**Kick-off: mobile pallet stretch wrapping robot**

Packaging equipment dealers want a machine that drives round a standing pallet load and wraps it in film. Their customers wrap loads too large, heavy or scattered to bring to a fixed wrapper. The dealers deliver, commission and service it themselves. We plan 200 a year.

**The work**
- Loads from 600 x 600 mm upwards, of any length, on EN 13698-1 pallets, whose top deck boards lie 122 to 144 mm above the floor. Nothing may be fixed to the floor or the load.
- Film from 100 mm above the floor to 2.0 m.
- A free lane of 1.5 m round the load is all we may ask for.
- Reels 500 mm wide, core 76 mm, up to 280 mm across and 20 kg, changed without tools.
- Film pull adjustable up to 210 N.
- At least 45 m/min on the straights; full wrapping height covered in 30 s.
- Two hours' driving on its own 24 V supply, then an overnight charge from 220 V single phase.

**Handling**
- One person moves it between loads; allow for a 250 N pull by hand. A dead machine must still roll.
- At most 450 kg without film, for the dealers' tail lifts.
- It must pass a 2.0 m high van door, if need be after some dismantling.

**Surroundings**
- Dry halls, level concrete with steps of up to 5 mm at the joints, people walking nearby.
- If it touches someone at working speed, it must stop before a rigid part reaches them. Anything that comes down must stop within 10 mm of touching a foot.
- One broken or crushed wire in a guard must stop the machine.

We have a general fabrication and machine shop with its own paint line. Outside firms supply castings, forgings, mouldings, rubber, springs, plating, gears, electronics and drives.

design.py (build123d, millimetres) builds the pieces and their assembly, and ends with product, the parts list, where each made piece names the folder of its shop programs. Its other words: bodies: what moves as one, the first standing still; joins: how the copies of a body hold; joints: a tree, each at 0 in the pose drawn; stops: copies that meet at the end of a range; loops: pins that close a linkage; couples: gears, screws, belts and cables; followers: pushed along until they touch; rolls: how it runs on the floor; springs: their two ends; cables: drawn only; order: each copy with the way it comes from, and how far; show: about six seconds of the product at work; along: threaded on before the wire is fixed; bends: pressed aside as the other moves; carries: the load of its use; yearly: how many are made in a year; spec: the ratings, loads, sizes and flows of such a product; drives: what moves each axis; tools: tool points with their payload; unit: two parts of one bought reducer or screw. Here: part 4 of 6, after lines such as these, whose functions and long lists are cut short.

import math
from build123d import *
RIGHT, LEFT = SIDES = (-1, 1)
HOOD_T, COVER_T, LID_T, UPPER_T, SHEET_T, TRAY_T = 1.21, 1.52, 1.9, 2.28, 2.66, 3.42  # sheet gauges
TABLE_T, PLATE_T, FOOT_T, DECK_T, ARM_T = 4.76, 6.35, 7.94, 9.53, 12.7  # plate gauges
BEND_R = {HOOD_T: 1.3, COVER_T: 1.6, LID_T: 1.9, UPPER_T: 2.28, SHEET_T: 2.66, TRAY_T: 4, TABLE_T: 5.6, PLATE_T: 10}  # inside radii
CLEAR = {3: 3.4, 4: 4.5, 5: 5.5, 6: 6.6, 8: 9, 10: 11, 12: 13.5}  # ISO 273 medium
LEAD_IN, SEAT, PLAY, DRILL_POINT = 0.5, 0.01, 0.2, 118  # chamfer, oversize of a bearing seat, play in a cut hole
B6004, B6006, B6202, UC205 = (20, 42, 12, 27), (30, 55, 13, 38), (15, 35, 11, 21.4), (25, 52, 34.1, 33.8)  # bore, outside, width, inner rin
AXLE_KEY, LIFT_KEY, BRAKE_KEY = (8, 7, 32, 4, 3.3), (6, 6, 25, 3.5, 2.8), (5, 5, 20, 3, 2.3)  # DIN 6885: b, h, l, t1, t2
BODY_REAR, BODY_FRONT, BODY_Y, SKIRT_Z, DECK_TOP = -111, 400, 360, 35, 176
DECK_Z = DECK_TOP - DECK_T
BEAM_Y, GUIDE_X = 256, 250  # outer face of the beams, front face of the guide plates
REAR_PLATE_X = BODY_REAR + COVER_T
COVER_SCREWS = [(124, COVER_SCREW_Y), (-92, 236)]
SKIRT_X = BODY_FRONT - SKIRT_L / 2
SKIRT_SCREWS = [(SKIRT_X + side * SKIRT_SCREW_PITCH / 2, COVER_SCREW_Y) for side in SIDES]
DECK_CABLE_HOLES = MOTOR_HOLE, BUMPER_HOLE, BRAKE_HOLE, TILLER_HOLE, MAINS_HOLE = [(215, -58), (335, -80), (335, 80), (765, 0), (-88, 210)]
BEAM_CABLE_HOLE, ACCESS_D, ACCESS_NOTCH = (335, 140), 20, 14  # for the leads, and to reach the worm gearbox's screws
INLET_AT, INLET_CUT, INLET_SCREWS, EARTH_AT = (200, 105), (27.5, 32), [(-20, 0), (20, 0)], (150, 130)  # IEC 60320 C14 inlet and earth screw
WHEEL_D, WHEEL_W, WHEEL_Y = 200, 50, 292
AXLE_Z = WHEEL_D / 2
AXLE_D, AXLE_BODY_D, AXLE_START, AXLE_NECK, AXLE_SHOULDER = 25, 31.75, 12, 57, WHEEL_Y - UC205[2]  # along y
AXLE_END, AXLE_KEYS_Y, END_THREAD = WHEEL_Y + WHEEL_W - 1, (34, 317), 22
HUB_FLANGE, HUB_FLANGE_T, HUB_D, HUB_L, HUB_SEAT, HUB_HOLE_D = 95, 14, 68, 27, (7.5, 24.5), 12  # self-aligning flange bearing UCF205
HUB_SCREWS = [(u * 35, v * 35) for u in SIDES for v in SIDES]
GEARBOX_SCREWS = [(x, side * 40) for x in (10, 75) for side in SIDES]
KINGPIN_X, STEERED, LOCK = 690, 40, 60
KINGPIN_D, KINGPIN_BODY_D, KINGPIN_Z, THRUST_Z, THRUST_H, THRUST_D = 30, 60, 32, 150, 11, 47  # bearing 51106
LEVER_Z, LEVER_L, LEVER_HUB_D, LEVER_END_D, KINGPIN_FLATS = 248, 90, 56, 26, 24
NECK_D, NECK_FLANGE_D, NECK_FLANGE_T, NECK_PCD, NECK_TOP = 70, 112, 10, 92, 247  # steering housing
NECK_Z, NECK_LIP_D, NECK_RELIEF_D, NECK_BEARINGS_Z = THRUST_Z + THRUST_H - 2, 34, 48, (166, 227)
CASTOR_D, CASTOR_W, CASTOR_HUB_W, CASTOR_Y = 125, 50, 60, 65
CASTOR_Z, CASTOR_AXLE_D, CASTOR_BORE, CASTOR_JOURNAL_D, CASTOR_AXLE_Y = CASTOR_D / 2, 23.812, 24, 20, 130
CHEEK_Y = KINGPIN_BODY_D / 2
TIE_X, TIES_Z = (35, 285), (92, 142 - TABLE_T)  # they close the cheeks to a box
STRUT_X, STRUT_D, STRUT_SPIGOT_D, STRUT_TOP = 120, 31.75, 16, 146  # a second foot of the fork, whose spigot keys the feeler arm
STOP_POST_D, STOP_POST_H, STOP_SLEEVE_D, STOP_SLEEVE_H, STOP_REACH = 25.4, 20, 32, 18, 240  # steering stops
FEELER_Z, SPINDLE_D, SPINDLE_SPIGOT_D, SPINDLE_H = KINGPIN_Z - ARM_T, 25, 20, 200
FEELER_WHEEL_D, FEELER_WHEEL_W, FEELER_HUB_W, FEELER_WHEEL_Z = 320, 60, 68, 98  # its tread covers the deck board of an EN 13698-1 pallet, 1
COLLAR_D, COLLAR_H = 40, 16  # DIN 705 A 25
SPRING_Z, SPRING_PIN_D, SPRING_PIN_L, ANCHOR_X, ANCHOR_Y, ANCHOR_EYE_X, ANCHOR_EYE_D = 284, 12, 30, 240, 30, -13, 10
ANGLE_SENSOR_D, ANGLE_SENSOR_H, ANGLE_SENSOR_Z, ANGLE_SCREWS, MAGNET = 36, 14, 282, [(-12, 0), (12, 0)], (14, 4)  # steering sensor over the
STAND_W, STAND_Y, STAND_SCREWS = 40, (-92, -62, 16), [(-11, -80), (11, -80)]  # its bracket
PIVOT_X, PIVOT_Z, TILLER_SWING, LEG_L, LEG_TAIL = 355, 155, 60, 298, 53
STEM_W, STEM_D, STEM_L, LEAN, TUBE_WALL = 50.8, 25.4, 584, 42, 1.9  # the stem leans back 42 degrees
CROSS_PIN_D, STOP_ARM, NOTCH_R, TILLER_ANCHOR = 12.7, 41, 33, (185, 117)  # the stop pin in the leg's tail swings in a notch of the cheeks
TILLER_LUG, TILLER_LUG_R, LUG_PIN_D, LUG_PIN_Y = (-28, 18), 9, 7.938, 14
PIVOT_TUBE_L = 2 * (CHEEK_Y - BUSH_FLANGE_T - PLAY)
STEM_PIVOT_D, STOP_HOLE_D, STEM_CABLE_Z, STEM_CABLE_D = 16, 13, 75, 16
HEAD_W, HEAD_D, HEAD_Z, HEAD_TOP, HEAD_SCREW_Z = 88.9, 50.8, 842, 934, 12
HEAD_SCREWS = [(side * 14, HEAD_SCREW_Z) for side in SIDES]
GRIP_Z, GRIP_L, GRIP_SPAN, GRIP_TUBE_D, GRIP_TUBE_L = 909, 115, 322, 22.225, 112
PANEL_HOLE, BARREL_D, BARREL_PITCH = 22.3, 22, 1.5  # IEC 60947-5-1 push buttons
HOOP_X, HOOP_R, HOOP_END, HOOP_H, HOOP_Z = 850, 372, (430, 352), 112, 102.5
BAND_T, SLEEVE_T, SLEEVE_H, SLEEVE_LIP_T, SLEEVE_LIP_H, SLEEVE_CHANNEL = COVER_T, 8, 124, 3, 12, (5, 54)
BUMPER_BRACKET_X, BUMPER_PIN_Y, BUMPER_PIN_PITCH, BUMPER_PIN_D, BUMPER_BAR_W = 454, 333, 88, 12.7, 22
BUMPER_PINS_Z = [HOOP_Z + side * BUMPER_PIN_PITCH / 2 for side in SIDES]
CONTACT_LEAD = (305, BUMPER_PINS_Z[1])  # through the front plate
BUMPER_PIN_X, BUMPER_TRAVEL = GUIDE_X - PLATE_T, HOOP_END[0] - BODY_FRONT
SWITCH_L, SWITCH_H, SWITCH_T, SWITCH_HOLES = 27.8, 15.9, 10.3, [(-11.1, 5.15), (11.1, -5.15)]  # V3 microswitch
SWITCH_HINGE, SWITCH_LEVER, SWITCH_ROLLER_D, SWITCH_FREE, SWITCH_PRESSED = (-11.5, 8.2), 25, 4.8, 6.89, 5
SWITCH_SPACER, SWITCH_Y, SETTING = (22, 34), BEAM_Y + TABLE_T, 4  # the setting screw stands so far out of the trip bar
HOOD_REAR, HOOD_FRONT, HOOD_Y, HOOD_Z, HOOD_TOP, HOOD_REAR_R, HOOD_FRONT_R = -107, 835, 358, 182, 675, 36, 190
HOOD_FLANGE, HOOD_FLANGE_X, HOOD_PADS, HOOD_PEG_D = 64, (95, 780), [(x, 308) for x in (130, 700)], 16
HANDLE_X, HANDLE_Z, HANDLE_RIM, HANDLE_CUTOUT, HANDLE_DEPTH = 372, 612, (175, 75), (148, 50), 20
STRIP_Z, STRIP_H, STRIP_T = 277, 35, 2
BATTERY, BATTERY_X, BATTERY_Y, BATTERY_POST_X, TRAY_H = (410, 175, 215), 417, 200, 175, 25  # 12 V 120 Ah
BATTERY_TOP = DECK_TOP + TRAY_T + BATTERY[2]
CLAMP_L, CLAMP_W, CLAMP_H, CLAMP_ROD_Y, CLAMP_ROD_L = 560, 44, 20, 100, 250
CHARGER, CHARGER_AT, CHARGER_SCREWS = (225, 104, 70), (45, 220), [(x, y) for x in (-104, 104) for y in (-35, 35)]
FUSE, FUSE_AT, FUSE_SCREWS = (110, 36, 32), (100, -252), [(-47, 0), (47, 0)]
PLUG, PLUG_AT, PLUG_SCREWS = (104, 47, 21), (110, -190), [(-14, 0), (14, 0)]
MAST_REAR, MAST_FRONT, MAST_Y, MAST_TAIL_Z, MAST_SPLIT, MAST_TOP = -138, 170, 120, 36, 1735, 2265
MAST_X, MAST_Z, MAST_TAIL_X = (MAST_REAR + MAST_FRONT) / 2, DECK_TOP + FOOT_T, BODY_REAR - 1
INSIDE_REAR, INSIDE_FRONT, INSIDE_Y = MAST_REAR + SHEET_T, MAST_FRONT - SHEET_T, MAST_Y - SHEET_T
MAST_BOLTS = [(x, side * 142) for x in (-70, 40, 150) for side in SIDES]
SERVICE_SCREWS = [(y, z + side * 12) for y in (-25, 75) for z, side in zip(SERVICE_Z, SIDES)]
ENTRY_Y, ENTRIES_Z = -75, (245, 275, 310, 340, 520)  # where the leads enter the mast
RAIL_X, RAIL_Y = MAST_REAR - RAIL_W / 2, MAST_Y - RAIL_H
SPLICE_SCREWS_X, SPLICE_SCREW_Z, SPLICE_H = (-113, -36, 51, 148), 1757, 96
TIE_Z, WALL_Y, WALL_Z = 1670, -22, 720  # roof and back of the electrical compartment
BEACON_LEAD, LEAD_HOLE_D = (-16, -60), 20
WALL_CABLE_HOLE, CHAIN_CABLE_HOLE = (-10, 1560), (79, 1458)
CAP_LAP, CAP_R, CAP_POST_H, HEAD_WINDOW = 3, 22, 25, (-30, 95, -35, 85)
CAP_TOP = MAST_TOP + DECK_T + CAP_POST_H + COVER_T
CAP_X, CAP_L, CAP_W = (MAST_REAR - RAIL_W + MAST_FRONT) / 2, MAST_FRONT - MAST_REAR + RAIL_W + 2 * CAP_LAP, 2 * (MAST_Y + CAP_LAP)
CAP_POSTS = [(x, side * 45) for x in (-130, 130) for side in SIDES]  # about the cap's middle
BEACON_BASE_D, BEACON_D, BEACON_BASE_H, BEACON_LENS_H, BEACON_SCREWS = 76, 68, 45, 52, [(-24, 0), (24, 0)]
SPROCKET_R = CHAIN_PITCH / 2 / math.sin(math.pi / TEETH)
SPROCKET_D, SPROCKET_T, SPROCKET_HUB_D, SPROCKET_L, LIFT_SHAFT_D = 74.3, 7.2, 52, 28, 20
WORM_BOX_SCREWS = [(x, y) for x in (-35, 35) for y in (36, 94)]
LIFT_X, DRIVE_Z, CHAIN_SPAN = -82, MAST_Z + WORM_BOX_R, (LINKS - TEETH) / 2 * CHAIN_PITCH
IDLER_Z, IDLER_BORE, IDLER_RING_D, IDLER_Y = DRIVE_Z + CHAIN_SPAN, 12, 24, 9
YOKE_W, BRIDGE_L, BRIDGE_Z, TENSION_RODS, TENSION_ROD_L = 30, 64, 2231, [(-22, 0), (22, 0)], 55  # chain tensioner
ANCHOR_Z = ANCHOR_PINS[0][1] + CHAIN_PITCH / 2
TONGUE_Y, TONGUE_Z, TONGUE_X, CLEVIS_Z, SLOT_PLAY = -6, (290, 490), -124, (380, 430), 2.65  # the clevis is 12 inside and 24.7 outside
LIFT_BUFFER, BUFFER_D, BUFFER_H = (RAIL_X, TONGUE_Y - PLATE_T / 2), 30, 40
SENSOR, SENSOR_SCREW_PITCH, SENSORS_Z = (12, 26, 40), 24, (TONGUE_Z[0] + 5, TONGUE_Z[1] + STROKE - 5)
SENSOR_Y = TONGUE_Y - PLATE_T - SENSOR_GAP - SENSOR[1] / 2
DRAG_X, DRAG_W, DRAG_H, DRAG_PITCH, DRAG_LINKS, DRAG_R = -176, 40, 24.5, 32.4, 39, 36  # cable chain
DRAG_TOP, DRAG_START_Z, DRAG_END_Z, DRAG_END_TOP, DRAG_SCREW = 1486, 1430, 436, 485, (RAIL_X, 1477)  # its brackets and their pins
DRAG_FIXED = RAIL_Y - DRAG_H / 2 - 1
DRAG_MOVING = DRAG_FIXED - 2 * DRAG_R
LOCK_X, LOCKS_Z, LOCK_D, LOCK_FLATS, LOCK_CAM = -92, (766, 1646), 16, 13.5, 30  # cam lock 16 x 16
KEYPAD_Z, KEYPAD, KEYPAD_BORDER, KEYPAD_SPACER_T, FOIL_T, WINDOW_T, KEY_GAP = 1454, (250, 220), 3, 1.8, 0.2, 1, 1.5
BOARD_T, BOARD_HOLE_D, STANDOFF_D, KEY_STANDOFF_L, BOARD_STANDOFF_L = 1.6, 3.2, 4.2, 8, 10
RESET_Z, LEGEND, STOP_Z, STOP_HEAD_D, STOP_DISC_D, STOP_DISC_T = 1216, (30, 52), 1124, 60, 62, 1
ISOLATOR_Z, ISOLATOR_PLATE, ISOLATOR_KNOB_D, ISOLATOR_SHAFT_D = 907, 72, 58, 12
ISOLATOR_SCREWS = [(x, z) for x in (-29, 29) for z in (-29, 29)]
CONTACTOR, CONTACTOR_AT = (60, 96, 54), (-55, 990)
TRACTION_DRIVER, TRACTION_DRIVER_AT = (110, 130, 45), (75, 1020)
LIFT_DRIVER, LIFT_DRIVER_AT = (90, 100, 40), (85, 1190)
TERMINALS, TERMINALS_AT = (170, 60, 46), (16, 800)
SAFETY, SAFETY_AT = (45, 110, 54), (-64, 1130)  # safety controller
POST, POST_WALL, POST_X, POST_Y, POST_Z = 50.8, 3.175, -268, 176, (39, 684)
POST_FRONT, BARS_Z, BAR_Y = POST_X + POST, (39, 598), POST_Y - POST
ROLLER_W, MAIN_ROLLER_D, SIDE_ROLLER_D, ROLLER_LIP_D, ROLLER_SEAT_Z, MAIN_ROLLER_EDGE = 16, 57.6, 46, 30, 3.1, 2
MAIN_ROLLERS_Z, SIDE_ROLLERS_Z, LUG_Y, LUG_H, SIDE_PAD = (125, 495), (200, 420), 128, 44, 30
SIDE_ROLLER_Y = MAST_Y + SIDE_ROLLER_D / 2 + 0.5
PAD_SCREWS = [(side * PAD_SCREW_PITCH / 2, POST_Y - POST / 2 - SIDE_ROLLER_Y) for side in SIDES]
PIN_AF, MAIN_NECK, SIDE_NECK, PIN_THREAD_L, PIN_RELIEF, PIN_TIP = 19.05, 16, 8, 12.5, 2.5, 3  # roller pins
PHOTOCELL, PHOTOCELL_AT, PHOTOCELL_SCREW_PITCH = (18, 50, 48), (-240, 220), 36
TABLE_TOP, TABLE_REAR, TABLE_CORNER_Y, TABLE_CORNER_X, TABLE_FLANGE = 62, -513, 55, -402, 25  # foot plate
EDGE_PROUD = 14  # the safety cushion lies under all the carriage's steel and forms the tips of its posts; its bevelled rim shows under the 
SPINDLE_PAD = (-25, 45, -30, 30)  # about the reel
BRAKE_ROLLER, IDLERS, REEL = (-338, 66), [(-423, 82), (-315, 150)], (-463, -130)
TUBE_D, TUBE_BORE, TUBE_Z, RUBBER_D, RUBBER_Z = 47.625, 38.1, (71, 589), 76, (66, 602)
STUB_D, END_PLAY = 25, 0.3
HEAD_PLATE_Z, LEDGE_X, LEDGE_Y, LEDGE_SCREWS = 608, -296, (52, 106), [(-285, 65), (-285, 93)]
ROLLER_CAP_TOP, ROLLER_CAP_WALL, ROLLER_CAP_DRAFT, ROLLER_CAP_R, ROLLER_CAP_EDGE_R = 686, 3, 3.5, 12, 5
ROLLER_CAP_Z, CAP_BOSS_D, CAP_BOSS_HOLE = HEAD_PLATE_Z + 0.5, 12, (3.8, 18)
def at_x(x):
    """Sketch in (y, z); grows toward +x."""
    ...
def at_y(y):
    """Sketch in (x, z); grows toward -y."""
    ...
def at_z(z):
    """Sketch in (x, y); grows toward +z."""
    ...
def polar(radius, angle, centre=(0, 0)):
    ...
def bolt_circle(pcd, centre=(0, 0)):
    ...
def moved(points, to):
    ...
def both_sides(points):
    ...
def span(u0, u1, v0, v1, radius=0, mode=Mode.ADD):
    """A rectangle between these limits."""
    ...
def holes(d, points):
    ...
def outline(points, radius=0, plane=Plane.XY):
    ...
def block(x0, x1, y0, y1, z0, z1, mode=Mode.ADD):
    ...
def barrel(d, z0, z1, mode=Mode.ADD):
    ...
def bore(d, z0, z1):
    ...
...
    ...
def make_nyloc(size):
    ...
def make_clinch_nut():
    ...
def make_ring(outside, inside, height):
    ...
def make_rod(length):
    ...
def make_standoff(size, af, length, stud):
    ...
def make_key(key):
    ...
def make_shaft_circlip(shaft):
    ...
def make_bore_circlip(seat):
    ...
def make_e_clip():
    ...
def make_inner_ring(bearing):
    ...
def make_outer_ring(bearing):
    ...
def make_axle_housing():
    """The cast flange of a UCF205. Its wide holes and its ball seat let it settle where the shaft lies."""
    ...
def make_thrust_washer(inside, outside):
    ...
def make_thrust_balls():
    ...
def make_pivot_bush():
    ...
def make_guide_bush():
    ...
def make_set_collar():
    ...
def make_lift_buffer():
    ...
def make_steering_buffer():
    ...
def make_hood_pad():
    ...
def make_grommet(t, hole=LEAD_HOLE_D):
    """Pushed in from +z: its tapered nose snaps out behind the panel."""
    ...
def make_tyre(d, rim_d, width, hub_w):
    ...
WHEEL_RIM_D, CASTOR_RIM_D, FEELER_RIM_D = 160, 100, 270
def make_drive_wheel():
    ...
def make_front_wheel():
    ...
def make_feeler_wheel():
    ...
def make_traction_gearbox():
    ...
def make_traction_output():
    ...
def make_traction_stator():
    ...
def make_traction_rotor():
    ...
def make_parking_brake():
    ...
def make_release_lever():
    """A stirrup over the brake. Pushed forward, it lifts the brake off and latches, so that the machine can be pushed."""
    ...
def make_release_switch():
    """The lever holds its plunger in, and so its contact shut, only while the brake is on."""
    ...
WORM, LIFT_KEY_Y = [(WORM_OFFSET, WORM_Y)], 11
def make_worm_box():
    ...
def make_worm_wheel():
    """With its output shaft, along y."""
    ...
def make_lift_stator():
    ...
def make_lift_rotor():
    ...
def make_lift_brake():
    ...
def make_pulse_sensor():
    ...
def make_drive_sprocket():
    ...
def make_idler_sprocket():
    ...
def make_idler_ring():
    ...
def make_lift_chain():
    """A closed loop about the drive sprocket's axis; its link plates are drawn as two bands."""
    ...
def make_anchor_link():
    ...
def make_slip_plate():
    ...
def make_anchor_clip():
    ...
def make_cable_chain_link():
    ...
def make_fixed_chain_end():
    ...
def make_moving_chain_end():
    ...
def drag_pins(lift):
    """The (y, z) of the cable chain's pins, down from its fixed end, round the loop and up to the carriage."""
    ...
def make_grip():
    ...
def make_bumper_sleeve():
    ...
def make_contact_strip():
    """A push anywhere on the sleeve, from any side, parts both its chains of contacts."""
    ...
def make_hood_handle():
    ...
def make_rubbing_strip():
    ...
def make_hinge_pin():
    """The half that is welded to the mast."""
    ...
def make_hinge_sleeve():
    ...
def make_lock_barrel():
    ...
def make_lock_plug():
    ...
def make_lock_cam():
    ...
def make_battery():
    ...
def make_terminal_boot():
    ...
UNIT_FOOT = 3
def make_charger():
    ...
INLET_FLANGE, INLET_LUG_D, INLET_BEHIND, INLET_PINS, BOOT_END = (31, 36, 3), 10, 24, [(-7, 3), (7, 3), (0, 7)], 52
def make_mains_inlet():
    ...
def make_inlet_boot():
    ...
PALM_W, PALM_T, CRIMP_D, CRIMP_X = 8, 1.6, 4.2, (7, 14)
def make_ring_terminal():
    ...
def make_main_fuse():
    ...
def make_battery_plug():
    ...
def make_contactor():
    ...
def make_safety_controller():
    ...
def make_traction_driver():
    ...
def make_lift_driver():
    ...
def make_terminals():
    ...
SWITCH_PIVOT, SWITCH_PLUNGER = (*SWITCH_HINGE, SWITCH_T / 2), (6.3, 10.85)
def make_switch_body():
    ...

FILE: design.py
def make_switch_lever():
    with BuildPart() as lever:
        with Locations(Location(SWITCH_PIVOT, (0, 0, SWITCH_FREE))):
            barrel(1.4, 1.1 - SWITCH_T / 2, SWITCH_T / 2 - 1.1)
            block(0, SWITCH_LEVER, 0.4, 0.9, -2.2, 2.2)
            for side in SIDES:
                block(SWITCH_LEVER - 1.5, SWITCH_LEVER + 1.5, 0.4, 3.8, side * 1.7, side * 2.2)
            with Locations((SWITCH_LEVER, 1.2 + SWITCH_ROLLER_D / 2, 0)):
                Cylinder(SWITCH_ROLLER_D / 2, 3.2)
                Cylinder(0.8, 5)
        boss(at_y(SWITCH_PLUNGER[1]), 3, [(SWITCH_PLUNGER[0], SWITCH_T / 2)], 4)
    return lever.part


SENSOR_SCREWS = [(0, side * SENSOR_SCREW_PITCH / 2) for side in SIDES]


def make_limit_sensor():
    with BuildPart() as sensor:
        Box(*SENSOR, align=(Align.MIN, Align.CENTER, Align.CENTER))
        fillet(sensor.edges().filter_by(Axis.X), 2)
        drill(at_x(0), 3, SENSOR_SCREWS, 8)
    return sensor.part


def make_photocell():
    with BuildPart() as eye:
        Box(*PHOTOCELL, align=(Align.CENTER, Align.CENTER, Align.MAX))
        fillet(eye.edges().filter_by(Axis.X), 2)
        drill(at_y(PHOTOCELL[1] / 2), 12, [(0, -16), (0, -32)], 1)  # lenses
        drill(at_z(0), 4, PHOTOCELL_SCREWS, -10)
    return eye.part


def make_angle_sensor():
    with BuildPart() as sensor:
        barrel(ANGLE_SENSOR_D, 0, ANGLE_SENSOR_H)
        lead_in(sensor, (ANGLE_SENSOR_D, 0), size=1.5)
        drill(at_z(ANGLE_SENSOR_H), 4, ANGLE_SCREWS, -8)
    return sensor.part


def make_steering_magnet():
    with BuildPart() as magnet:
        barrel(MAGNET[0], 0, MAGNET[1])
    return magnet.part


def make_safety_edge():
    """A foam cushion under the whole outline of foot plate, posts, bar and hanger."""
    top, rim, flat = TABLE_TOP - TABLE_T, TABLE_TOP - TABLE_FLANGE, POST_Y - BEND_R[TABLE_T] - TABLE_T
    bottom, pad, (x0, x1, y0, y1) = rim - EDGE_PROUD, top - ARM_T, SPINDLE_PAD
    half = [(POST_Y - EDGE_PROUD, bottom), (POST_Y, rim), (flat, rim), (flat, top)]
    corner = [(TABLE_REAR, TABLE_CORNER_Y), (TABLE_CORNER_X, flat), (TABLE_CORNER_X, POST_Y), (TABLE_REAR, POST_Y)]
    bevel = [(TABLE_REAR, top), (TABLE_REAR, bottom), (TABLE_REAR + top - bottom, bottom)]
    with BuildPart() as cushion:
        extrude(outline(half + [(-y, z) for y, z in half[::-1]], plane=at_x(TABLE_REAR)), POST_X - TABLE_REAR, dir=(1, 0, 0))
        for front, wide in ((POST_FRONT, POST_Y), (POST_FRONT + DECK_T, BAR_Y)):
            block(POST_X, front, -wide, wide, POST_Z[0] - EDGE_PROUD, POST_Z[0])
        extrude(outline(corner), top, dir=(0, 0, 1), mode=Mode.SUBTRACT)
        extrude(outline(bevel, plane=at_y(flat)), 2 * flat, dir=(0, -1, 0), mode=Mode.SUBTRACT)
        block(REEL[0] + x0 - 2, REEL[0] + x1 + 2, REEL[1] + y0 - 2, REEL[1] + y1 + 2, pad, top, Mode.SUBTRACT)
        drill(at_z(pad), 24, [REEL], -8)  # for the bolts' heads
        drill(at_z(top), 20, [BRAKE_ROLLER, *IDLERS], -7)
    return cushion.part


def make_beacon_base():
    with BuildPart() as base:
        barrel(BEACON_BASE_D, 0, 6)
        barrel(BEACON_D, 6, BEACON_BASE_H)
        lead_in(base, (BEACON_BASE_D, 6), (BEACON_D, BEACON_BASE_H), size=2)
        bore(LEAD_HOLE_D + 6, 0, 20)
        drill(at_z(0), 4, BEACON_SCREWS, 12)
    return base.part


def make_beacon_lens():
    with BuildPart() as lens:
        barrel(BEACON_D - 4, 0, 14)
        with Locations((0, 0, 14)):
            Cone(BEACON_D / 2 - 6, BEACON_D / 2 - 9, BEACON_LENS_H - 14, align=(Align.CENTER, Align.CENTER, Align.MIN))
        fillet(lens.edges().group_by(Axis.Z)[-1], 10)
        bore(BEACON_D - 30, 0, BEACON_LENS_H - 8)
    return lens.part


BARREL_L, RING_NUT, COLLAR_22 = 14, (29, BARREL_D, 6), (29.5, 11)  # push buttons for a 22.3 hole
STOP_TRAVEL, RESET_TRAVEL = 5, 4


def make_button_barrel():
    with BuildPart() as body:
        barrel(COLLAR_22[0], 0, COLLAR_22[1])
        lead_in(body, COLLAR_22, size=1.5)
        barrel(BARREL_D, -BARREL_L, 0)
        bore(22.6, 2, COLLAR_22[1])
    return body.part


def make_contact_block():
    with BuildPart() as contacts:
        block(-15, 15, -20, 20, -46, -BARREL_L)
        fillet(contacts.edges().filter_by(Axis.Z), 2)
    return contacts.part


def make_reset_button():
    with BuildPart() as button:
        barrel(22.5, 2 + RESET_TRAVEL, COLLAR_22[1] + 3)
        fillet(button.edges().sort_by(Axis.Z)[-1], 2)
    return button.part


def make_stop_head():
    with BuildPart() as head:
        barrel(22.5, 2 + STOP_TRAVEL, 24)
        barrel(STOP_HEAD_D, 24, 40)
        fillet(head.edges().sort_by(Axis.Z)[-1], 7)
        lead_in(head, (STOP_HEAD_D, 24), size=4)
    return head.part


def make_legend_plate():
    width, height = LEGEND
    with BuildPart() as plate:
        with BuildSketch():
            span(-width / 2, width / 2, -width / 2, height - width / 2, 2)
            holes(PANEL_HOLE, [(0, 0)])
        extrude(amount=STOP_DISC_T)
    return plate.part


def make_legend_label():
    with BuildPart() as label:
        block(-13, 13, 17, LEGEND[1] - LEGEND[0] / 2 - 2, STOP_DISC_T, 2 * STOP_DISC_T)
    return label.part


def make_twin_button():
    with BuildPart() as button:
        with BuildSketch():
            SlotOverall(54, 30, rotation=90)
        extrude(amount=12)
        with BuildSketch(at_z(12)):
            with GridLocations(0, 26, 1, 2):
                RectangleRounded(22, 20, 6)
        extrude(amount=2)
        barrel(BARREL_D, -2 * BARREL_L, 0)
    return button.part


ISOLATOR_T, ISOLATOR_BODY, ISOLATOR_COLLAR = 6, (68, 48), (68, 10)


def make_isolator_plate():
    with BuildPart() as plate:
        with BuildSketch():
            RectangleRounded(ISOLATOR_PLATE, ISOLATOR_PLATE, 5)
            holes(CLEAR[4], ISOLATOR_SCREWS)
        extrude(amount=ISOLATOR_T)
        barrel(ISOLATOR_COLLAR[0], 0, ISOLATOR_COLLAR[1])
        lead_in(plate, ISOLATOR_COLLAR, size=1)
        bore(ISOLATOR_SHAFT_D, 0, ISOLATOR_COLLAR[1])
        drill(at_z(ISOLATOR_T), 7, [polar(ISOLATOR_KNOB_D / 2 - 1, 165)], ISOLATOR_T)  # padlock catch
    return plate.part


def make_isolator_body():
    width, depth = ISOLATOR_BODY
    with BuildPart() as body:
        with BuildSketch(at_z(-COVER_T)):
            RectangleRounded(width, width, 4)
        extrude(amount=-depth)
        drill(at_z(-COVER_T), 4, ISOLATOR_SCREWS, -12)
        bore(8.1, -20, 0)
    return body.part


def make_isolator_knob():
    face = ISOLATOR_COLLAR[1] + PLAY
    with BuildPart() as knob:
        barrel(ISOLATOR_KNOB_D, face, face + 12)
        fillet(knob.edges().sort_by(Axis.Z)[-1], 4)
        with BuildSketch(at_z(face)):
            SlotOverall(ISOLATOR_KNOB_D - 4, 13, rotation=90)
        extrude(amount=28)
        barrel(8, -19, face)
    return knob.part


# ---- Where the pieces go
UP, DOWN, AHEAD, ASTERN, TO_LEFT, TO_RIGHT = (0, 0, 1), (0, 0, -1), (1, 0, 0), (-1, 0, 0), (0, 1, 0), (0, -1, 0)


def on_deck(points, lift=0):
    return [Pos(x, y, DECK_TOP + lift) for x, y in points]


def outward(side, x, y, z):
    """A place at y from the middle, whose z axis points out to that side."""
    return facing((x, side * y, z), (0, side, 0), AHEAD)


def seated(d, z, key):
    """The place of a parallel key in a shaft along z."""
    return facing((d / 2 - key[3], 0, z), AHEAD, UP)


def along(start, end, side):
    """The place of a tension spring whose hooks go round pins that point to that side."""
    return facing(start, end - start, (end - start).cross(Vector(side)))


AXLES = [outward(side, 0, 0, AXLE_Z) for side in SIDES]
CASTORS = [FORK * outward(side, 0, CASTOR_Y, CASTOR_Z) for side in SIDES]
FEELER = FORK * Pos(*FEELER_TIP, 0)
COLLARS = [FEELER * Pos(0, 0, z) for z in (FEELER_WHEEL_Z - COLLAR_H, FEELER_WHEEL_Z + FEELER_HUB_W + END_PLAY)]
PIVOT = FORK * outward(RIGHT, PIVOT_X, CHEEK_Y + PLATE_T, PIVOT_Z)
BUMPER_PINS = [facing((BUMPER_PIN_X, side * BUMPER_PIN_Y, z), AHEAD) for side in SIDES for z in BUMPER_PINS_Z]
BAND_BOLTS = [Pos(0, 0, HOOP_Z) * place * hole for place in BRACKETS for hole in BAND_HOLES]
SETTING_SCREWS = [facing((BUMPER_PIN_X, side * SETTING_AT[0], SETTING_AT[1]), ASTERN) for side in SIDES]
EARTH = facing((REAR_PLATE_X + TABLE_T, *EARTH_AT), AHEAD, DOWN)
MAIN_PINS = [facing((RAIL_X, side * LUG_Y, z), (0, -side, 0)) for side in SIDES for z in MAIN_ROLLERS_Z]
SIDE_PINS = [facing((POST_FRONT + ARM_T, side * SIDE_ROLLER_Y, z), AHEAD, (0, 0, -side)) for side in SIDES for z in SIDE_ROLLERS_Z]
PAD_BOLTS = [place * Pos(u, v, 0) for place in SIDE_PINS for u, v in PAD_SCREWS]
GUIDE_BEARINGS = [place * Pos(0, 0, neck) for pins, neck in ((MAIN_PINS, MAIN_NECK), (SIDE_PINS, SIDE_NECK)) for place in pins]
GUIDE_ROLLERS = [place * facing((0, 0, B6202[2] + ROLLER_SEAT_Z), DOWN) for place in GUIDE_BEARINGS]
ROLLERS = [BRAKE_ROLLER, *IDLERS]
ROLLER_BEARINGS = [Pos(x, y, TUBE_Z[0]) for x, y in ROLLERS] + [Pos(x, y, TUBE_Z[1] - B6004[2]) for x, y in IDLERS]
FILM_BRAKE = Pos(*BRAKE_ROLLER, HEAD_PLATE_Z + PLATE_T)
FAN_SEAT = Pos(0, 0, ROLLER_CAP_Z) * GRILLE * Pos(0, 0, ROLLER_CAP_WALL)
STRUT = FORK * facing((STRUT_X, 0, FEELER_Z), DOWN)
LOCKS = [PANEL * Pos(LOCK_X - MAST_X, z, 0) * Rot(0, 0, 180) for z in LOCKS_Z]
BUTTONS = [PANEL * Pos(0, z, STOP_DISC_T) for z in (RESET_Z, STOP_Z)]
ISOLATOR = PANEL * Pos(0, ISOLATOR_Z, 0)
KEY_FACE = KEYS_FACE * Pos(0, 0, KEYPAD_SPACER_T + FOIL_T)
IDLER = Pos(LIFT_X, 0, IDLER_Z)
SPROCKET = facing((0, 0, 0), TO_LEFT, AHEAD)
LINK = Pos(LIFT_X - SPROCKET_R, 0, ANCHOR_Z)
SENSORS = [Pos(MAST_REAR + t, SENSOR_Y, z) for z, t in zip(SENSORS_Z, (SHEET_T, UPPER_T))]
KINGPIN_BOLT_Z = LEVER_Z + ARM_T + PLATE_T + LOCK_WASHER[2]
TRACTION = Pos(0, 0, AXLE_Z)
DRAG_PINS = [Vector(DRAG_X, y, z) for y, z in drag_pins(0)]
DRAG = [facing(start, end - start, AHEAD) for start, end in zip(DRAG_PINS, DRAG_PINS[1:])]
LIFT_BUFFER_Z = TONGUE_Z[0] - BUFFER_H

if __name__ == "__main__":
    beam, guide_plate, battery_tray, skirt = make_beam(), make_guide_plate(), make_battery_tray(), make_skirt()
    half_shaft, axle_housing, traction_output = make_half_shaft(), make_axle_housing(), make_traction_output()
    axle_key, axle_inner, axle_outer = make_key(AXLE_KEY), make_inner_ring(UC205), make_ring(UC205[1], UC205[3] + 0.1, HUB_SEAT[1] - HUB_SEAT[0])
    drive_wheel, drive_tyre = make_drive_wheel(), make_tyre(WHEEL_D, WHEEL_RIM_D, WHEEL_W, WHEEL_W)
    kingpin_inner, kingpin_outer, fork_cheek, cross_pin = make_inner_ring(B6006), make_outer_ring(B6006), make_fork_cheek(), make_cross_pin()
    front_wheel, front_tyre, wheel_circlip = make_front_wheel(), make_tyre(CASTOR_D, CASTOR_RIM_D, CASTOR_W, CASTOR_HUB_W), make_shaft_circlip(CASTOR_JOURNAL_D)
    set_collar, collar_screw, wide_washer, lift_buffer = make_set_collar(), make_set_screw(8, 8), make_ring(*WASHER_8), make_lift_buffer()
    stop_post, stop_sleeve = make_stop_post(), make_ring(STOP_SLEEVE_D, 0.97 * STOP_POST_D, STOP_SLEEVE_H)
    guide_bush, switch_spacer, setting_screw, setting_nut = make_guide_bush(), make_switch_spacer(), make_set_screw(6, 16), make_nut(6, *THIN_NUT_6)
    yoke_cheek, tension_rod, inlet_screw = make_yoke_cheek(), make_rod(TENSION_ROD_L), make_sunk_screw(3, 8)
    terminal_boot, pad_washer = make_terminal_boot(), make_ring(*WASHER_6)
    tiller_lug, pivot_bush, grip_tube, grip = make_tiller_lug(), make_pivot_bush(), make_grip_tube(), make_grip()
    bumper_bracket, bumper_pin, bumper_spring, trip_bar = make_bumper_bracket(), make_bumper_pin(), make_bumper_spring(), make_trip_bar()
    switch_body, switch_lever, hood_pad, hood_handle = make_switch_body(), make_switch_lever(), make_hood_pad(), make_hood_handle()
    chain_link, battery, clamp_rod, upper_rail, splice_plate = make_cable_chain_link(), make_battery(), make_rod(CLAMP_ROD_L), make_upper_rail(), make_splice_plate()
    hinge_pin, hinge_sleeve, limit_sensor, grommet, plate_grommet = make_hinge_pin(), make_hinge_sleeve(), make_limit_sensor(), make_grommet(SHEET_T), make_grommet(DECK_T)
    lock_barrel, lock_plug, lock_cam, lock_nut = make_lock_barrel(), make_lock_plug(), make_lock_cam(), make_nut(LOCK_D, 19, 2.5)
    oval_key, small_key, arrow_key = make_oval_key(), make_small_key(), make_arrow_key()
    button_barrel, contact_block, ring_nut = make_button_barrel(), make_contact_block(), make_ring(*RING_NUT)
    cap_post, board_post, clinch_post = make_standoff(6, 10, CAP_POST_H, 10), make_standoff(3, 5.5, BOARD_STANDOFF_L, 6), make_ring(STANDOFF_D, 3, KEY_STANDOFF_L)
    carriage_post, roller_lug, roller_pad, main_pin, side_pin = make_carriage_post(), make_roller_lug(), make_roller_pad(), make_main_pin(), make_side_pin()
    guide_inner, guide_outer, guide_circlip, roller_circlip = make_inner_ring(B6202), make_outer_ring(B6202), make_shaft_circlip(B6202[0]), make_bore_circlip(B6202[1])
    main_roller, side_roller, roller_tube, lower_stub, upper_stub = make_main_roller(), make_side_roller(), make_roller_tube(), make_lower_stub(), make_upper_stub()
    roller_inner, roller_outer, sunk_screw = make_inner_ring(B6004), make_outer_ring(B6004), make_sunk_screw(8, 20)
    cap_boss, end_washer, lock_washer, nut_8 = make_cap_boss(), make_end_washer(), make_ring(*LOCK_WASHER), make_nut(8, *NUTS[8])
    nyloc, clinch_nut, sheet_screw, boss_screw = {size: make_nyloc(size) for size in NYLOC_H}, make_clinch_nut(), make_tapping_screw(4.2, 9.5), make_tapping_screw(4.8, 19)
    cap_screw = {size: make_cap_screw(*size) for size in ((3, 20), (4, 6), (4, 8), (4, 30), (5, 12), (6, 12), (6, 16), (6, 20), (8, 16), (8, 20), (10, 25), (12, 35))}
    button_screw = {size: make_button_screw(*size) for size in ((3, 6), (3, 8), (4, 8), (4, 10), (4, 16), (5, 10), (5, 12), (5, 35), (6, 10), (6, 20), (8, 12), (8, 60))}
    hex_bolt = {size: make_hex_bolt(*size) for size in ((8, 16), (8, 20), (8, 25), (10, 25), (12, 35), (12, 50))}

    assembly = Compound(children=[
        Pos(0, 0, DECK_Z) * make_deck(),  # Deck-1
        *[at_y(side * BEAM_Y + (side == RIGHT) * DECK_T).location * beam for side in SIDES],  # Beam
        across(REAR_PLATE_X, LEFT) * make_rear_plate(),  # Rear plate-1
        across(BODY_FRONT - PLATE_T, LEFT) * make_front_plate(),  # Front plate-1
        *[across(BUMPER_PIN_X, side) * guide_plate for side in SIDES],  # Guide plate
        *[place * battery_tray for place in on_deck(both_sides([(BATTERY_X, BATTERY_Y)]))],  # Battery tray
        facing((ANCHOR_X, ANCHOR_Y + PLATE_T / 2, DECK_TOP), TO_RIGHT, AHEAD) * make_spring_anchor(),  # Spring anchor-1
        *[Pos(x, y, DECK_Z) * stop_post for x, y in both_sides(STEERING_STOP)],  # Stop post
        *[Pos(x, y, DECK_Z - STOP_POST_H) * stop_sleeve for x, y in both_sides(STEERING_STOP)],  # Stop sleeve
        BUFFER_SEAT * Pos(0, 0, -ARM_T) * make_buffer_lug(),  # Buffer lug-1
        BUFFER_SEAT * make_steering_buffer(),  # Steering buffer-1
        Location() * make_right_wheel_cover(),  # Right wheel cover-1
        Location() * make_left_wheel_cover(),  # Left wheel cover-1
        *[Pos(SKIRT_X, side * BODY_Y, DECK_TOP) * Rot(0, 0, 90 - side * 90) * skirt for side in SIDES],  # Skirt
        *[place * button_screw[6, 10] for place in on_deck(both_sides(COVER_SCREWS + SKIRT_SCREWS), COVER_T)],  # Cover screw

        TRACTION * make_traction_gearbox(),  # Traction gearbox-1
        TRACTION * make_traction_stator(),  # Traction motor-1
        TRACTION * make_traction_rotor(),  # Traction rotor-1
        TRACTION * make_parking_brake(),  # Parking brake-1
        TRACTION * make_release_lever(),  # Release lever-1
        TRACTION * make_release_switch(),  # Release switch-1
        *[axle * traction_output for axle in AXLES],  # Traction output
        *[place * cap_screw[10, 25] for place in on_deck(GEARBOX_SCREWS)],  # Gearbox screw
        *[axle * half_shaft for axle in AXLES],  # Half shaft
        *[axle * seated(AXLE_D, y, AXLE_KEY) * axle_key for y in AXLE_KEYS_Y for axle in AXLES],  # Axle key
        *[axle * Pos(0, 0, BEAM_Y) * axle_housing for axle in AXLES],  # Axle housing
        *[axle * Pos(0, 0, AXLE_SHOULDER) * axle_inner for axle in AXLES],  # Axle bearing inner ring
        *[axle * Pos(0, 0, BEAM_Y + HUB_SEAT[0]) * axle_outer for axle in AXLES],  # Axle bearing outer ring
        *[axle * Pos(u, v, BEAM_Y + HUB_FLANGE_T) * cap_screw[10, 25] for axle in AXLES for u, v in HUB_SCREWS],  # Axle housing screw
        *[axle * Pos(0, 0, WHEEL_Y) * drive_wheel for axle in AXLES],  # Drive wheel
        *[axle * Pos(0, 0, WHEEL_Y) * drive_tyre for axle in AXLES],  # Drive tyre
        *[axle * Pos(0, 0, WHEEL_Y + WHEEL_W) * end_washer for axle in AXLES],  # End washer
        *[axle * Pos(0, 0, WHEEL_Y + WHEEL_W + PLATE_T) * lock_washer for axle in AXLES],  # Lock washer
        *[axle * Pos(0, 0, WHEEL_Y + WHEEL_W + PLATE_T + LOCK_WASHER[2]) * hex_bolt[10, 25] for axle in AXLES],  # End bolt

        Pos(KINGPIN_X, 0, 0) * make_steering_housing(),  # Steering housing-1
        *[place * cap_screw[8, 20] for place in on_deck(bolt_circle(NECK_PCD, (KINGPIN_X, 0)), NECK_FLANGE_T)],  # Steering housing screw
        *[FORK * Pos(0, 0, z) * kingpin_inner for z in NECK_BEARINGS_Z],  # Kingpin bearing inner ring
        *[FORK * Pos(0, 0, z) * kingpin_outer for z in NECK_BEARINGS_Z],  # Kingpin bearing outer ring
        Pos(KINGPIN_X, 0, NECK_BEARINGS_Z[0] + B6006[2]) * make_bearing_spacer(),  # Bearing spacer-1

        Pos(KINGPIN_X, 0, NECK_BEARINGS_Z[1] + B6006[2]) * make_bore_circlip(B6006[1]),  # Kingpin circlip-1
        FORK * Pos(0, 0, THRUST_Z) * make_thrust_washer(KINGPIN_D, THRUST_D - 0.2),  # Thrust bearing race-1
        FORK * Pos(0, 0, THRUST_Z + THRUST_H / 2) * make_thrust_balls(),  # Thrust bearing balls-1
        FORK * facing((0, 0, THRUST_Z + THRUST_H), DOWN) * make_thrust_washer(KINGPIN_D + 2, THRUST_D),  # Thrust bearing washer-1
        FORK * make_kingpin(),  # Kingpin-1
        *[FORK * at_y(side * CHEEK_Y + (side == LEFT) * PLATE_T).location * fork_cheek for side in SIDES],  # Fork cheek
        FORK * Pos(0, 0, TIES_Z[0]) * make_fork_tie(),  # Fork tie-1
        FORK * Pos(0, 0, TIES_Z[1]) * make_slotted_tie(),  # Slotted tie-1
        FORK * Pos(STRUT_X, 0, 0) * make_feeler_strut(),  # Feeler strut-1
        FORK * outward(LEFT, TILLER_ANCHOR[0], 0, TILLER_ANCHOR[1]) * cross_pin,  # Cross pin-1
        FORK * outward(LEFT, 0, 0, CASTOR_Z) * make_front_axle(),  # Front axle-1
        FORK * facing((-20 - CASTOR_AXLE_D / 2, 0, CASTOR_Z), ASTERN) * make_set_screw(8, 20),  # Axle set screw-1
        *[place * front_wheel for place in CASTORS],  # Front wheel
        *[place * front_tyre for place in CASTORS],  # Front tyre
        *[place * Pos(0, 0, CASTOR_HUB_W + END_PLAY) * wheel_circlip for place in CASTORS],  # Wheel circlip
        FORK * Pos(0, 0, LEVER_Z) * make_steering_lever(),  # Steering lever-1
        FORK * Pos(0, 0, LEVER_Z + ARM_T) * end_washer,  # End washer-3
        FORK * Pos(0, 0, LEVER_Z + ARM_T + PLATE_T) * lock_washer,  # Lock washer-3
        FORK * Pos(0, 0, KINGPIN_BOLT_Z) * hex_bolt[10, 25],  # End bolt-3
        FORK * Pos(0, 0, KINGPIN_BOLT_Z + HEX_HEAD[10][1]) * make_steering_magnet(),  # Steering magnet-1
        Pos(KINGPIN_X, 0, DECK_TOP) * make_sensor_stand(),  # Sensor stand-1
        *[place * cap_screw[5, 12] for place in on_deck(moved(STAND_SCREWS, (KINGPIN_X, 0)), SHEET_T)],  # Stand screw
        Pos(KINGPIN_X, 0, ANGLE_SENSOR_Z) * make_angle_sensor(),  # Steering sensor-1
        *[Pos(KINGPIN_X + x, y, ANGLE_SENSOR_Z + ANGLE_SENSOR_H + SHEET_T) * button_screw[4, 10] for x, y in ANGLE_SCREWS],  # Steering sensor screw
        FORK * Pos(0, LEVER_L, LEVER_Z + ARM_T) * make_shoulder_screw(),  # Spring pin-1
        along(*STEERING_SPRING_ENDS, UP) * make_steering_spring(),  # Steering spring-1
        FORK * Pos(0, 0, FEELER_Z) * make_feeler_arm(),  # Feeler arm-1
        *[FORK * facing((x, y, FEELER_Z), DOWN) * hex_bolt[8, 25] for x, y in FEELER_SCREWS],  # Feeler bolt
        STRUT * make_ring(*CLAMP_WASHER),  # Strut washer-1
        STRUT * Pos(0, 0, CLAMP_WASHER[2]) * hex_bolt[8, 25],  # Strut bolt-1
        FEELER * Pos(0, 0, KINGPIN_Z) * make_feeler_spindle(),  # Feeler spindle-1
        *[place * set_collar for place in COLLARS],  # Set collar
        *[place * facing(((SPINDLE_D - 0.05) / 2 + 8, 0, COLLAR_H / 2), AHEAD) * collar_screw for place in COLLARS],  # Collar screw
        FEELER * Pos(0, 0, FEELER_WHEEL_Z) * make_feeler_wheel(),  # Feeler wheel-1
        FEELER * Pos(0, 0, FEELER_WHEEL_Z) * make_tyre(FEELER_WHEEL_D, FEELER_RIM_D, FEELER_WHEEL_W, FEELER_HUB_W),  # Feeler tyre-1

        LEG * make_tiller_leg(),  # Tiller leg-1
        STEM * make_tiller_stem(),  # Tiller stem-1
        LEG * outward(LEFT, 0, -PIVOT_TUBE_L / 2, 0) * make_pivot_tube(),  # Pivot tube-1
        LEG * outward(LEFT, 0, 0, -STOP_ARM) * cross_pin,  # Cross pin-2
        LEG * facing((TUBE_WALL - STEM_D / 2, 0, STEM_CABLE_Z), ASTERN) * make_grommet(TUBE_WALL, STEM_CABLE_D),  # Stem grommet-1
        *[LEG * outward(side, 0, PIVOT_TUBE_L / 2, 0) * pivot_bush for side in SIDES],  # Pivot bush
        *[LEG * at_y(side * LUG_PIN_Y + (side == RIGHT) * PLATE_T).location * tiller_lug for side in SIDES],  # Tiller lug
        LEG * outward(LEFT, TILLER_LUG[0], 0, TILLER_LUG[1]) * make_lug_pin(),  # Lug pin-1
        PIVOT * make_pivot_pin(),  # Pivot pin-1
        PIVOT * Pos(0, 0, -2 * (CHEEK_Y + PLATE_T) - END_PLAY - 1) * make_e_clip(),  # Pivot clip-1
        along(*TILLER_SPRING_ENDS, way(FORK, *TO_LEFT)) * make_tiller_spring(),  # Tiller spring-1
        HEAD * make_tiller_head(),  # Tiller head-1
        HEAD * Pos(0, 0, HEAD_TOP - HEAD_Z - LID_T) * make_head_lid(),  # Head lid-1
        HEAD * make_head_floor(),  # Head floor-1
        *[HEAD * outward(side, x, HEAD_W / 2 + LID_T, z) * sheet_screw for side in SIDES for x, z in HEAD_SCREWS],  # Head screw
        *[HEAD * outward(side, 0, HEAD_W / 2, GRIP_Z - HEAD_Z) * grip_tube for side in SIDES],  # Grip tube
        *[HEAD * outward(side, 0, GRIP_SPAN / 2 - GRIP_L, GRIP_Z - HEAD_Z) * grip for side in SIDES],  # Grip
        HEAD * Pos(0, 0, HEAD_TOP - HEAD_Z) * make_twin_button(),  # Twin button-1
        HEAD * Pos(0, 0, HEAD_TOP - HEAD_Z - LID_T - RING_NUT[2]) * ring_nut,  # Twin button nut-1

        Pos(0, 0, HOOP_Z) * make_bumper_hoop(),  # Bumper hoop-1
        Pos(0, 0, HOOP_Z) * make_contact_strip(),  # Contact strip-1
        facing((BODY_FRONT - PLATE_T, *CONTACT_LEAD), AHEAD) * make_grommet(PLATE_T),  # Front grommet-1
        Pos(0, 0, HOOP_Z) * make_bumper_sleeve(),  # Bumper sleeve-1
        *[Pos(0, 0, HOOP_Z) * place * bumper_bracket for place in BRACKETS],  # Bumper bracket
        *[place * facing((0, 0, 0), DOWN) * button_screw[5, 12] for place in BAND_BOLTS],  # Band screw
        *[place * Pos(0, 0, BAND_T + TRAY_T) * nyloc[5] for place in BAND_BOLTS],  # Band nut
        *[place * Pos(0, 0, x - BUMPER_PIN_X) * guide_bush for x in (GUIDE_X, BODY_FRONT) for place in BUMPER_PINS],  # Guide bush
        *[place * bumper_pin for place in BUMPER_PINS],  # Bumper pin
        *[place * Pos(0, 0, SPRING_SEAT_X - BUMPER_PIN_X) * bumper_spring for place in BUMPER_PINS],  # Bumper spring
        *[across(BUMPER_PIN_X - PLATE_T, side) * trip_bar for side in SIDES],  # Trip bar
        *[place * Pos(0, 0, BUMPER_BRACKET_X + TRAY_T - BUMPER_PIN_X) * cap_screw[6, 12] for place in BUMPER_PINS],  # Bumper screw
        *[place * facing((0, 0, -PLATE_T), DOWN) * cap_screw[6, 16] for place in BUMPER_PINS],  # Trip bar screw
        *[place * Pos(0, 0, 16 - SETTING) * setting_screw for place in SETTING_SCREWS],  # Setting screw
        *[place * Pos(0, 0, PLATE_T) * setting_nut for place in SETTING_SCREWS],  # Setting nut
        *[place * Pos(0, 0, SWITCH_T if side == LEFT else -TABLE_T) * switch_spacer for place, side in zip(SWITCHES, SIDES)],  # Switch spacer
        *[place * switch_body for place in SWITCHES],  # Bumper switch
        *[place * Pos(SWITCH_PIVOT) * Rot(0, 0, -SWITCH_PRESSED) * Pos(-Vector(SWITCH_PIVOT)) * switch_lever for place in SWITCHES],  # Bumper switch lever
        *[outward(side, x, SWITCH_Y + SWITCH_T, z) * cap_screw[3, 20] for side in SIDES for x, z in SWITCH_SCREWS],  # Switch screw

        *[place * battery for place in on_deck(both_sides([(BATTERY_X, BATTERY_Y)]), TRAY_T)],  # Battery
        *[Pos(BATTERY_X + end * BATTERY_POST_X, side * BATTERY_Y, BATTERY_TOP) * terminal_boot for side in SIDES for end in SIDES],  # Terminal boot
        Pos(BATTERY_X, 0, BATTERY_TOP) * make_battery_clamp(),  # Battery clamp-1
        *[Pos(x, y, DECK_Z + CLAMP_ROD_L) * clamp_rod for x, y in both_sides([(BATTERY_X, CLAMP_ROD_Y)])],  # Clamp rod
        *[Pos(x, y, BATTERY_TOP + SHEET_T) * nyloc[8] for x, y in both_sides([(BATTERY_X, CLAMP_ROD_Y)])],  # Clamp nut
        Pos(*CHARGER_AT, DECK_TOP) * make_charger(),  # Charger-1
        INLET * make_mains_inlet(),  # Mains inlet-1
        INLET * make_inlet_boot(),  # Inlet boot-1
        *[INLET * Pos(x, y, INLET_FLANGE[2]) * inlet_screw for x, y in INLET_SCREWS],  # Inlet screw
        EARTH * make_ring_terminal(),  # Earth terminal-1
        EARTH * Pos(0, 0, PALM_T) * cap_screw[4, 6],  # Earth screw-1
        Pos(*FUSE_AT, DECK_TOP) * make_main_fuse(),  # Main fuse-1
        *[place * cap_screw[5, 12] for place in on_deck(moved(CHARGER_SCREWS, CHARGER_AT) + moved(FUSE_SCREWS, FUSE_AT), UNIT_FOOT)],  # Deck screw
        Pos(*PLUG_AT, DECK_TOP) * make_battery_plug(),  # Battery plug-1
        *[place * cap_screw[4, 30] for place in on_deck(moved(PLUG_SCREWS, PLUG_AT), PLUG[2])],  # Plug screw
        *[place * hood_pad for place in on_deck(both_sides(HOOD_PADS))],  # Hood pad
        Location() * make_hood_top(),  # Hood top-1
        Location() * make_right_hood_side(),  # Right hood side-1
        Location() * make_left_hood_side(),  # Left hood side-1
        *[facing((HANDLE_X, side * HOOD_Y, HANDLE_Z), (0, side, 0), (-side, 0, 0)) * hood_handle for side in SIDES],  # Hood handle
        Pos(0, 0, STRIP_Z) * make_rubbing_strip(),  # Rubbing strip-1
        Pos(HOOD_FRONT - HOOD_FRONT_R, 0, HOOD_TOP - HOOD_FRONT_R) * make_tiller_pad(),  # Tiller pad-1

        Pos(0, 0, DECK_TOP) * make_mast_foot(),  # Mast foot-1
        *[place * cap_screw[12, 35] for place in on_deck(MAST_BOLTS, FOOT_T)],  # Mast bolt
        *[facing((x, y, DECK_Z), DOWN) * nyloc[12] for x, y in MAST_BOLTS],  # Mast nut
        Location() * make_right_lower_mast(),  # Right lower mast-1
        Location() * make_left_lower_mast(),  # Left lower mast-1
        at_x(MAST_FRONT).location * make_service_cover(),  # Service cover-1
        *[facing((MAST_FRONT + COVER_T, y, z), AHEAD) * button_screw[4, 8] for y, z in SERVICE_SCREWS],  # Service screw
        *[facing((INSIDE_FRONT, y, z), ASTERN) * clinch_nut for y, z in SERVICE_SCREWS],  # Service nut
        Pos(RAIL_X, -RAIL_Y, MAST_TAIL_Z) * Rot(0, 0, 180) * make_right_lower_rail(),  # Right lower rail-1
        Pos(RAIL_X, RAIL_Y, MAST_TAIL_Z) * make_left_lower_rail(),  # Left lower rail-1
        at_y(WALL_Y).location * make_mounting_wall(),  # Mounting wall-1
        Pos(0, 0, TIE_Z) * make_tie_plate(),  # Tie plate-1
        Pos(0, 0, LIFT_BUFFER_Z - DECK_T) * make_buffer_plate(),  # Buffer plate-1
        *[Pos(0, 0, MAST_SPLIT) * at_y(side * INSIDE_Y + (side == RIGHT) * DECK_T).location * splice_plate for side in SIDES],  # Splice plate
        *[outward(side, x, MAST_Y, SPLICE_SCREW_Z) * button_screw[8, 12] for side in SIDES for x in SPLICE_SCREWS_X],  # Splice screw
        Location() * make_right_upper_mast(),  # Right upper mast-1
        Location() * make_left_upper_mast(),  # Left upper mast-1
        *[Pos(RAIL_X, side * RAIL_Y, MAST_SPLIT) * Rot(0, 0, 90 - side * 90) * upper_rail for side in SIDES],  # Upper rail
        Pos(0, 0, MAST_TOP) * make_mast_head(),  # Mast head-1
        *[Pos(x, y, MAST_TOP + DECK_T) * cap_post for x, y in moved(CAP_POSTS, (CAP_X, 0))],  # Cap post
        CAP * make_mast_cap(),  # Mast cap-1
        *[Pos(x, y, CAP_TOP) * button_screw[6, 10] for x, y in moved(CAP_POSTS, (CAP_X, 0))],  # Cap screw
        Pos(CAP_X, 0, CAP_TOP) * make_beacon_base(),  # Beacon base-1
        Pos(CAP_X, 0, CAP_TOP + BEACON_BASE_H) * make_beacon_lens(),  # Beacon lens-1
        *[CAP * Pos(x, y, COVER_T) * button_screw[4, 10] for x, y in BEACON_SCREWS],  # Beacon screw
        Pos(*BEACON_LEAD, TIE_Z) * grommet,  # Grommet-1
        facing((INSIDE_REAR, *CHAIN_CABLE_HOLE), ASTERN) * grommet,  # Grommet-2
        *[facing((INSIDE_FRONT, ENTRY_Y, z), AHEAD) * grommet for z in ENTRIES_Z],  # Entry grommet
        at_y(WALL_Y).location * Pos(*WALL_CABLE_HOLE, 0) * make_grommet(TABLE_T),  # Wall grommet-1
        *[Pos(x, y, DECK_Z) * plate_grommet for x, y in DECK_CABLE_HOLES],  # Deck grommet
        *[outward(side, BEAM_CABLE_HOLE[0], BEAM_Y - DECK_T, BEAM_CABLE_HOLE[1]) * plate_grommet for side in SIDES],  # Plate grommet
        Pos(*BEACON_LEAD, MAST_TOP) * plate_grommet,  # Plate grommet-3
        CAP * make_grommet(COVER_T),  # Cap grommet-1

        LIFT * make_worm_box(),  # Worm gearbox-1
        LIFT * make_worm_wheel(),  # Worm wheel-1
        LIFT * make_lift_stator(),  # Lift motor-1
        LIFT * make_lift_rotor(),  # Lift rotor-1
        LIFT * make_lift_brake(),  # Lift brake-1
        LIFT * make_pulse_sensor(),  # Pulse sensor-1
        *[facing((x, y, DECK_TOP), DOWN) * sunk_screw for x, y in moved(WORM_BOX_SCREWS, (LIFT_X, 0))],  # Worm gearbox screw
        LIFT * SPROCKET * seated(LIFT_SHAFT_D, LIFT_KEY_Y, LIFT_KEY) * make_key(LIFT_KEY),  # Sprocket key-1
        LIFT * SPROCKET * Rot(0, 0, 180) * make_drive_sprocket(),  # Drive sprocket-1
        LIFT * outward(RIGHT, 0, SPROCKET_T / 2, 0) * wide_washer,  # Sprocket washer-1
        LIFT * outward(RIGHT, 0, SPROCKET_T / 2 + WASHER_8[2], 0) * hex_bolt[8, 16],  # Sprocket bolt-1
        LIFT * make_lift_chain(),  # Lift chain-1
        LINK * make_anchor_link(),  # Anchor link-1
        LINK * make_slip_plate(),  # Slip plate-1
        LINK * make_anchor_clip(),  # Anchor clip-1
        *[IDLER * at_y(side * IDLER_Y + (side == LEFT) * PLATE_T).location * yoke_cheek for side in SIDES],  # Yoke cheek
        Pos(LIFT_X, 0, BRIDGE_Z) * make_yoke_bridge(),  # Yoke bridge-1
        IDLER * SPROCKET * make_idler_sprocket(),  # Idler sprocket-1
        IDLER * SPROCKET * make_idler_ring(),  # Idler ring-1
        IDLER * outward(RIGHT, 0, IDLER_Y + PLATE_T, 0) * hex_bolt[12, 50],  # Idler bolt-1
        IDLER * outward(LEFT, 0, IDLER_Y + PLATE_T, 0) * nyloc[12],  # Idler nut-1
        *[Pos(LIFT_X + x, y, BRIDGE_Z + TENSION_ROD_L) * tension_rod for x, y in TENSION_RODS],  # Tension rod
        *[Pos(LIFT_X + x, y, MAST_TOP + DECK_T) * nyloc[8] for x, y in TENSION_RODS],  # Tension nut
        *[facing((LIFT_X + x, y, MAST_TOP), DOWN) * nut_8 for x, y in TENSION_RODS],  # Counter nut
        Pos(*LIFT_BUFFER, LIFT_BUFFER_Z) * lift_buffer,  # Lift buffer-1
        facing((*LIFT_BUFFER, MAST_TOP), DOWN) * lift_buffer,  # Lift buffer-2
        *[place * limit_sensor for place in SENSORS],  # Limit sensor
        *[facing((MAST_REAR, SENSOR_Y + y, height + z), ASTERN) * button_screw[3, 8] for height in SENSORS_Z for y, z in SENSOR_SCREWS],  # Sensor screw
        Pos(DRAG_X, DRAG_FIXED, 0) * make_fixed_chain_end(),  # Fixed chain end-1
        *[place * chain_link for place in DRAG],  # Cable chain link
        Pos(DRAG_X, DRAG_MOVING, 0) * make_moving_chain_end(),  # Moving chain end-1
        facing((DRAG_SCREW[0], RAIL_Y + SHEET_T, DRAG_SCREW[1]), TO_LEFT) * make_sunk_screw(4, 35),  # Fixed end screw-1
        facing((DRAG_SCREW[0], DRAG_FIXED - DRAG_H / 2, DRAG_SCREW[1]), TO_RIGHT) * nyloc[4],  # Fixed end nut-1
        facing((DRAG_END_SCREW[0], DRAG_MOVING + DRAG_H / 2, DRAG_END_SCREW[1]), TO_LEFT) * button_screw[5, 35],  # Moving end screw-1

        WALL * Pos(*CONTACTOR_AT, 0) * make_contactor(),  # Contactor-1
        WALL * Pos(*TRACTION_DRIVER_AT, 0) * make_traction_driver(),  # Traction driver-1
        WALL * Pos(*LIFT_DRIVER_AT, 0) * make_lift_driver(),  # Lift driver-1
        WALL * Pos(*TERMINALS_AT, 0) * make_terminals(),  # Fused terminals-1
        WALL * Pos(*SAFETY_AT, 0) * make_safety_controller(),  # Safety controller-1
        *[WALL * Pos(x, z, UNIT_FOOT) * cap_screw[4, 8] for x, z in WALL_SCREWS],  # Wall screw
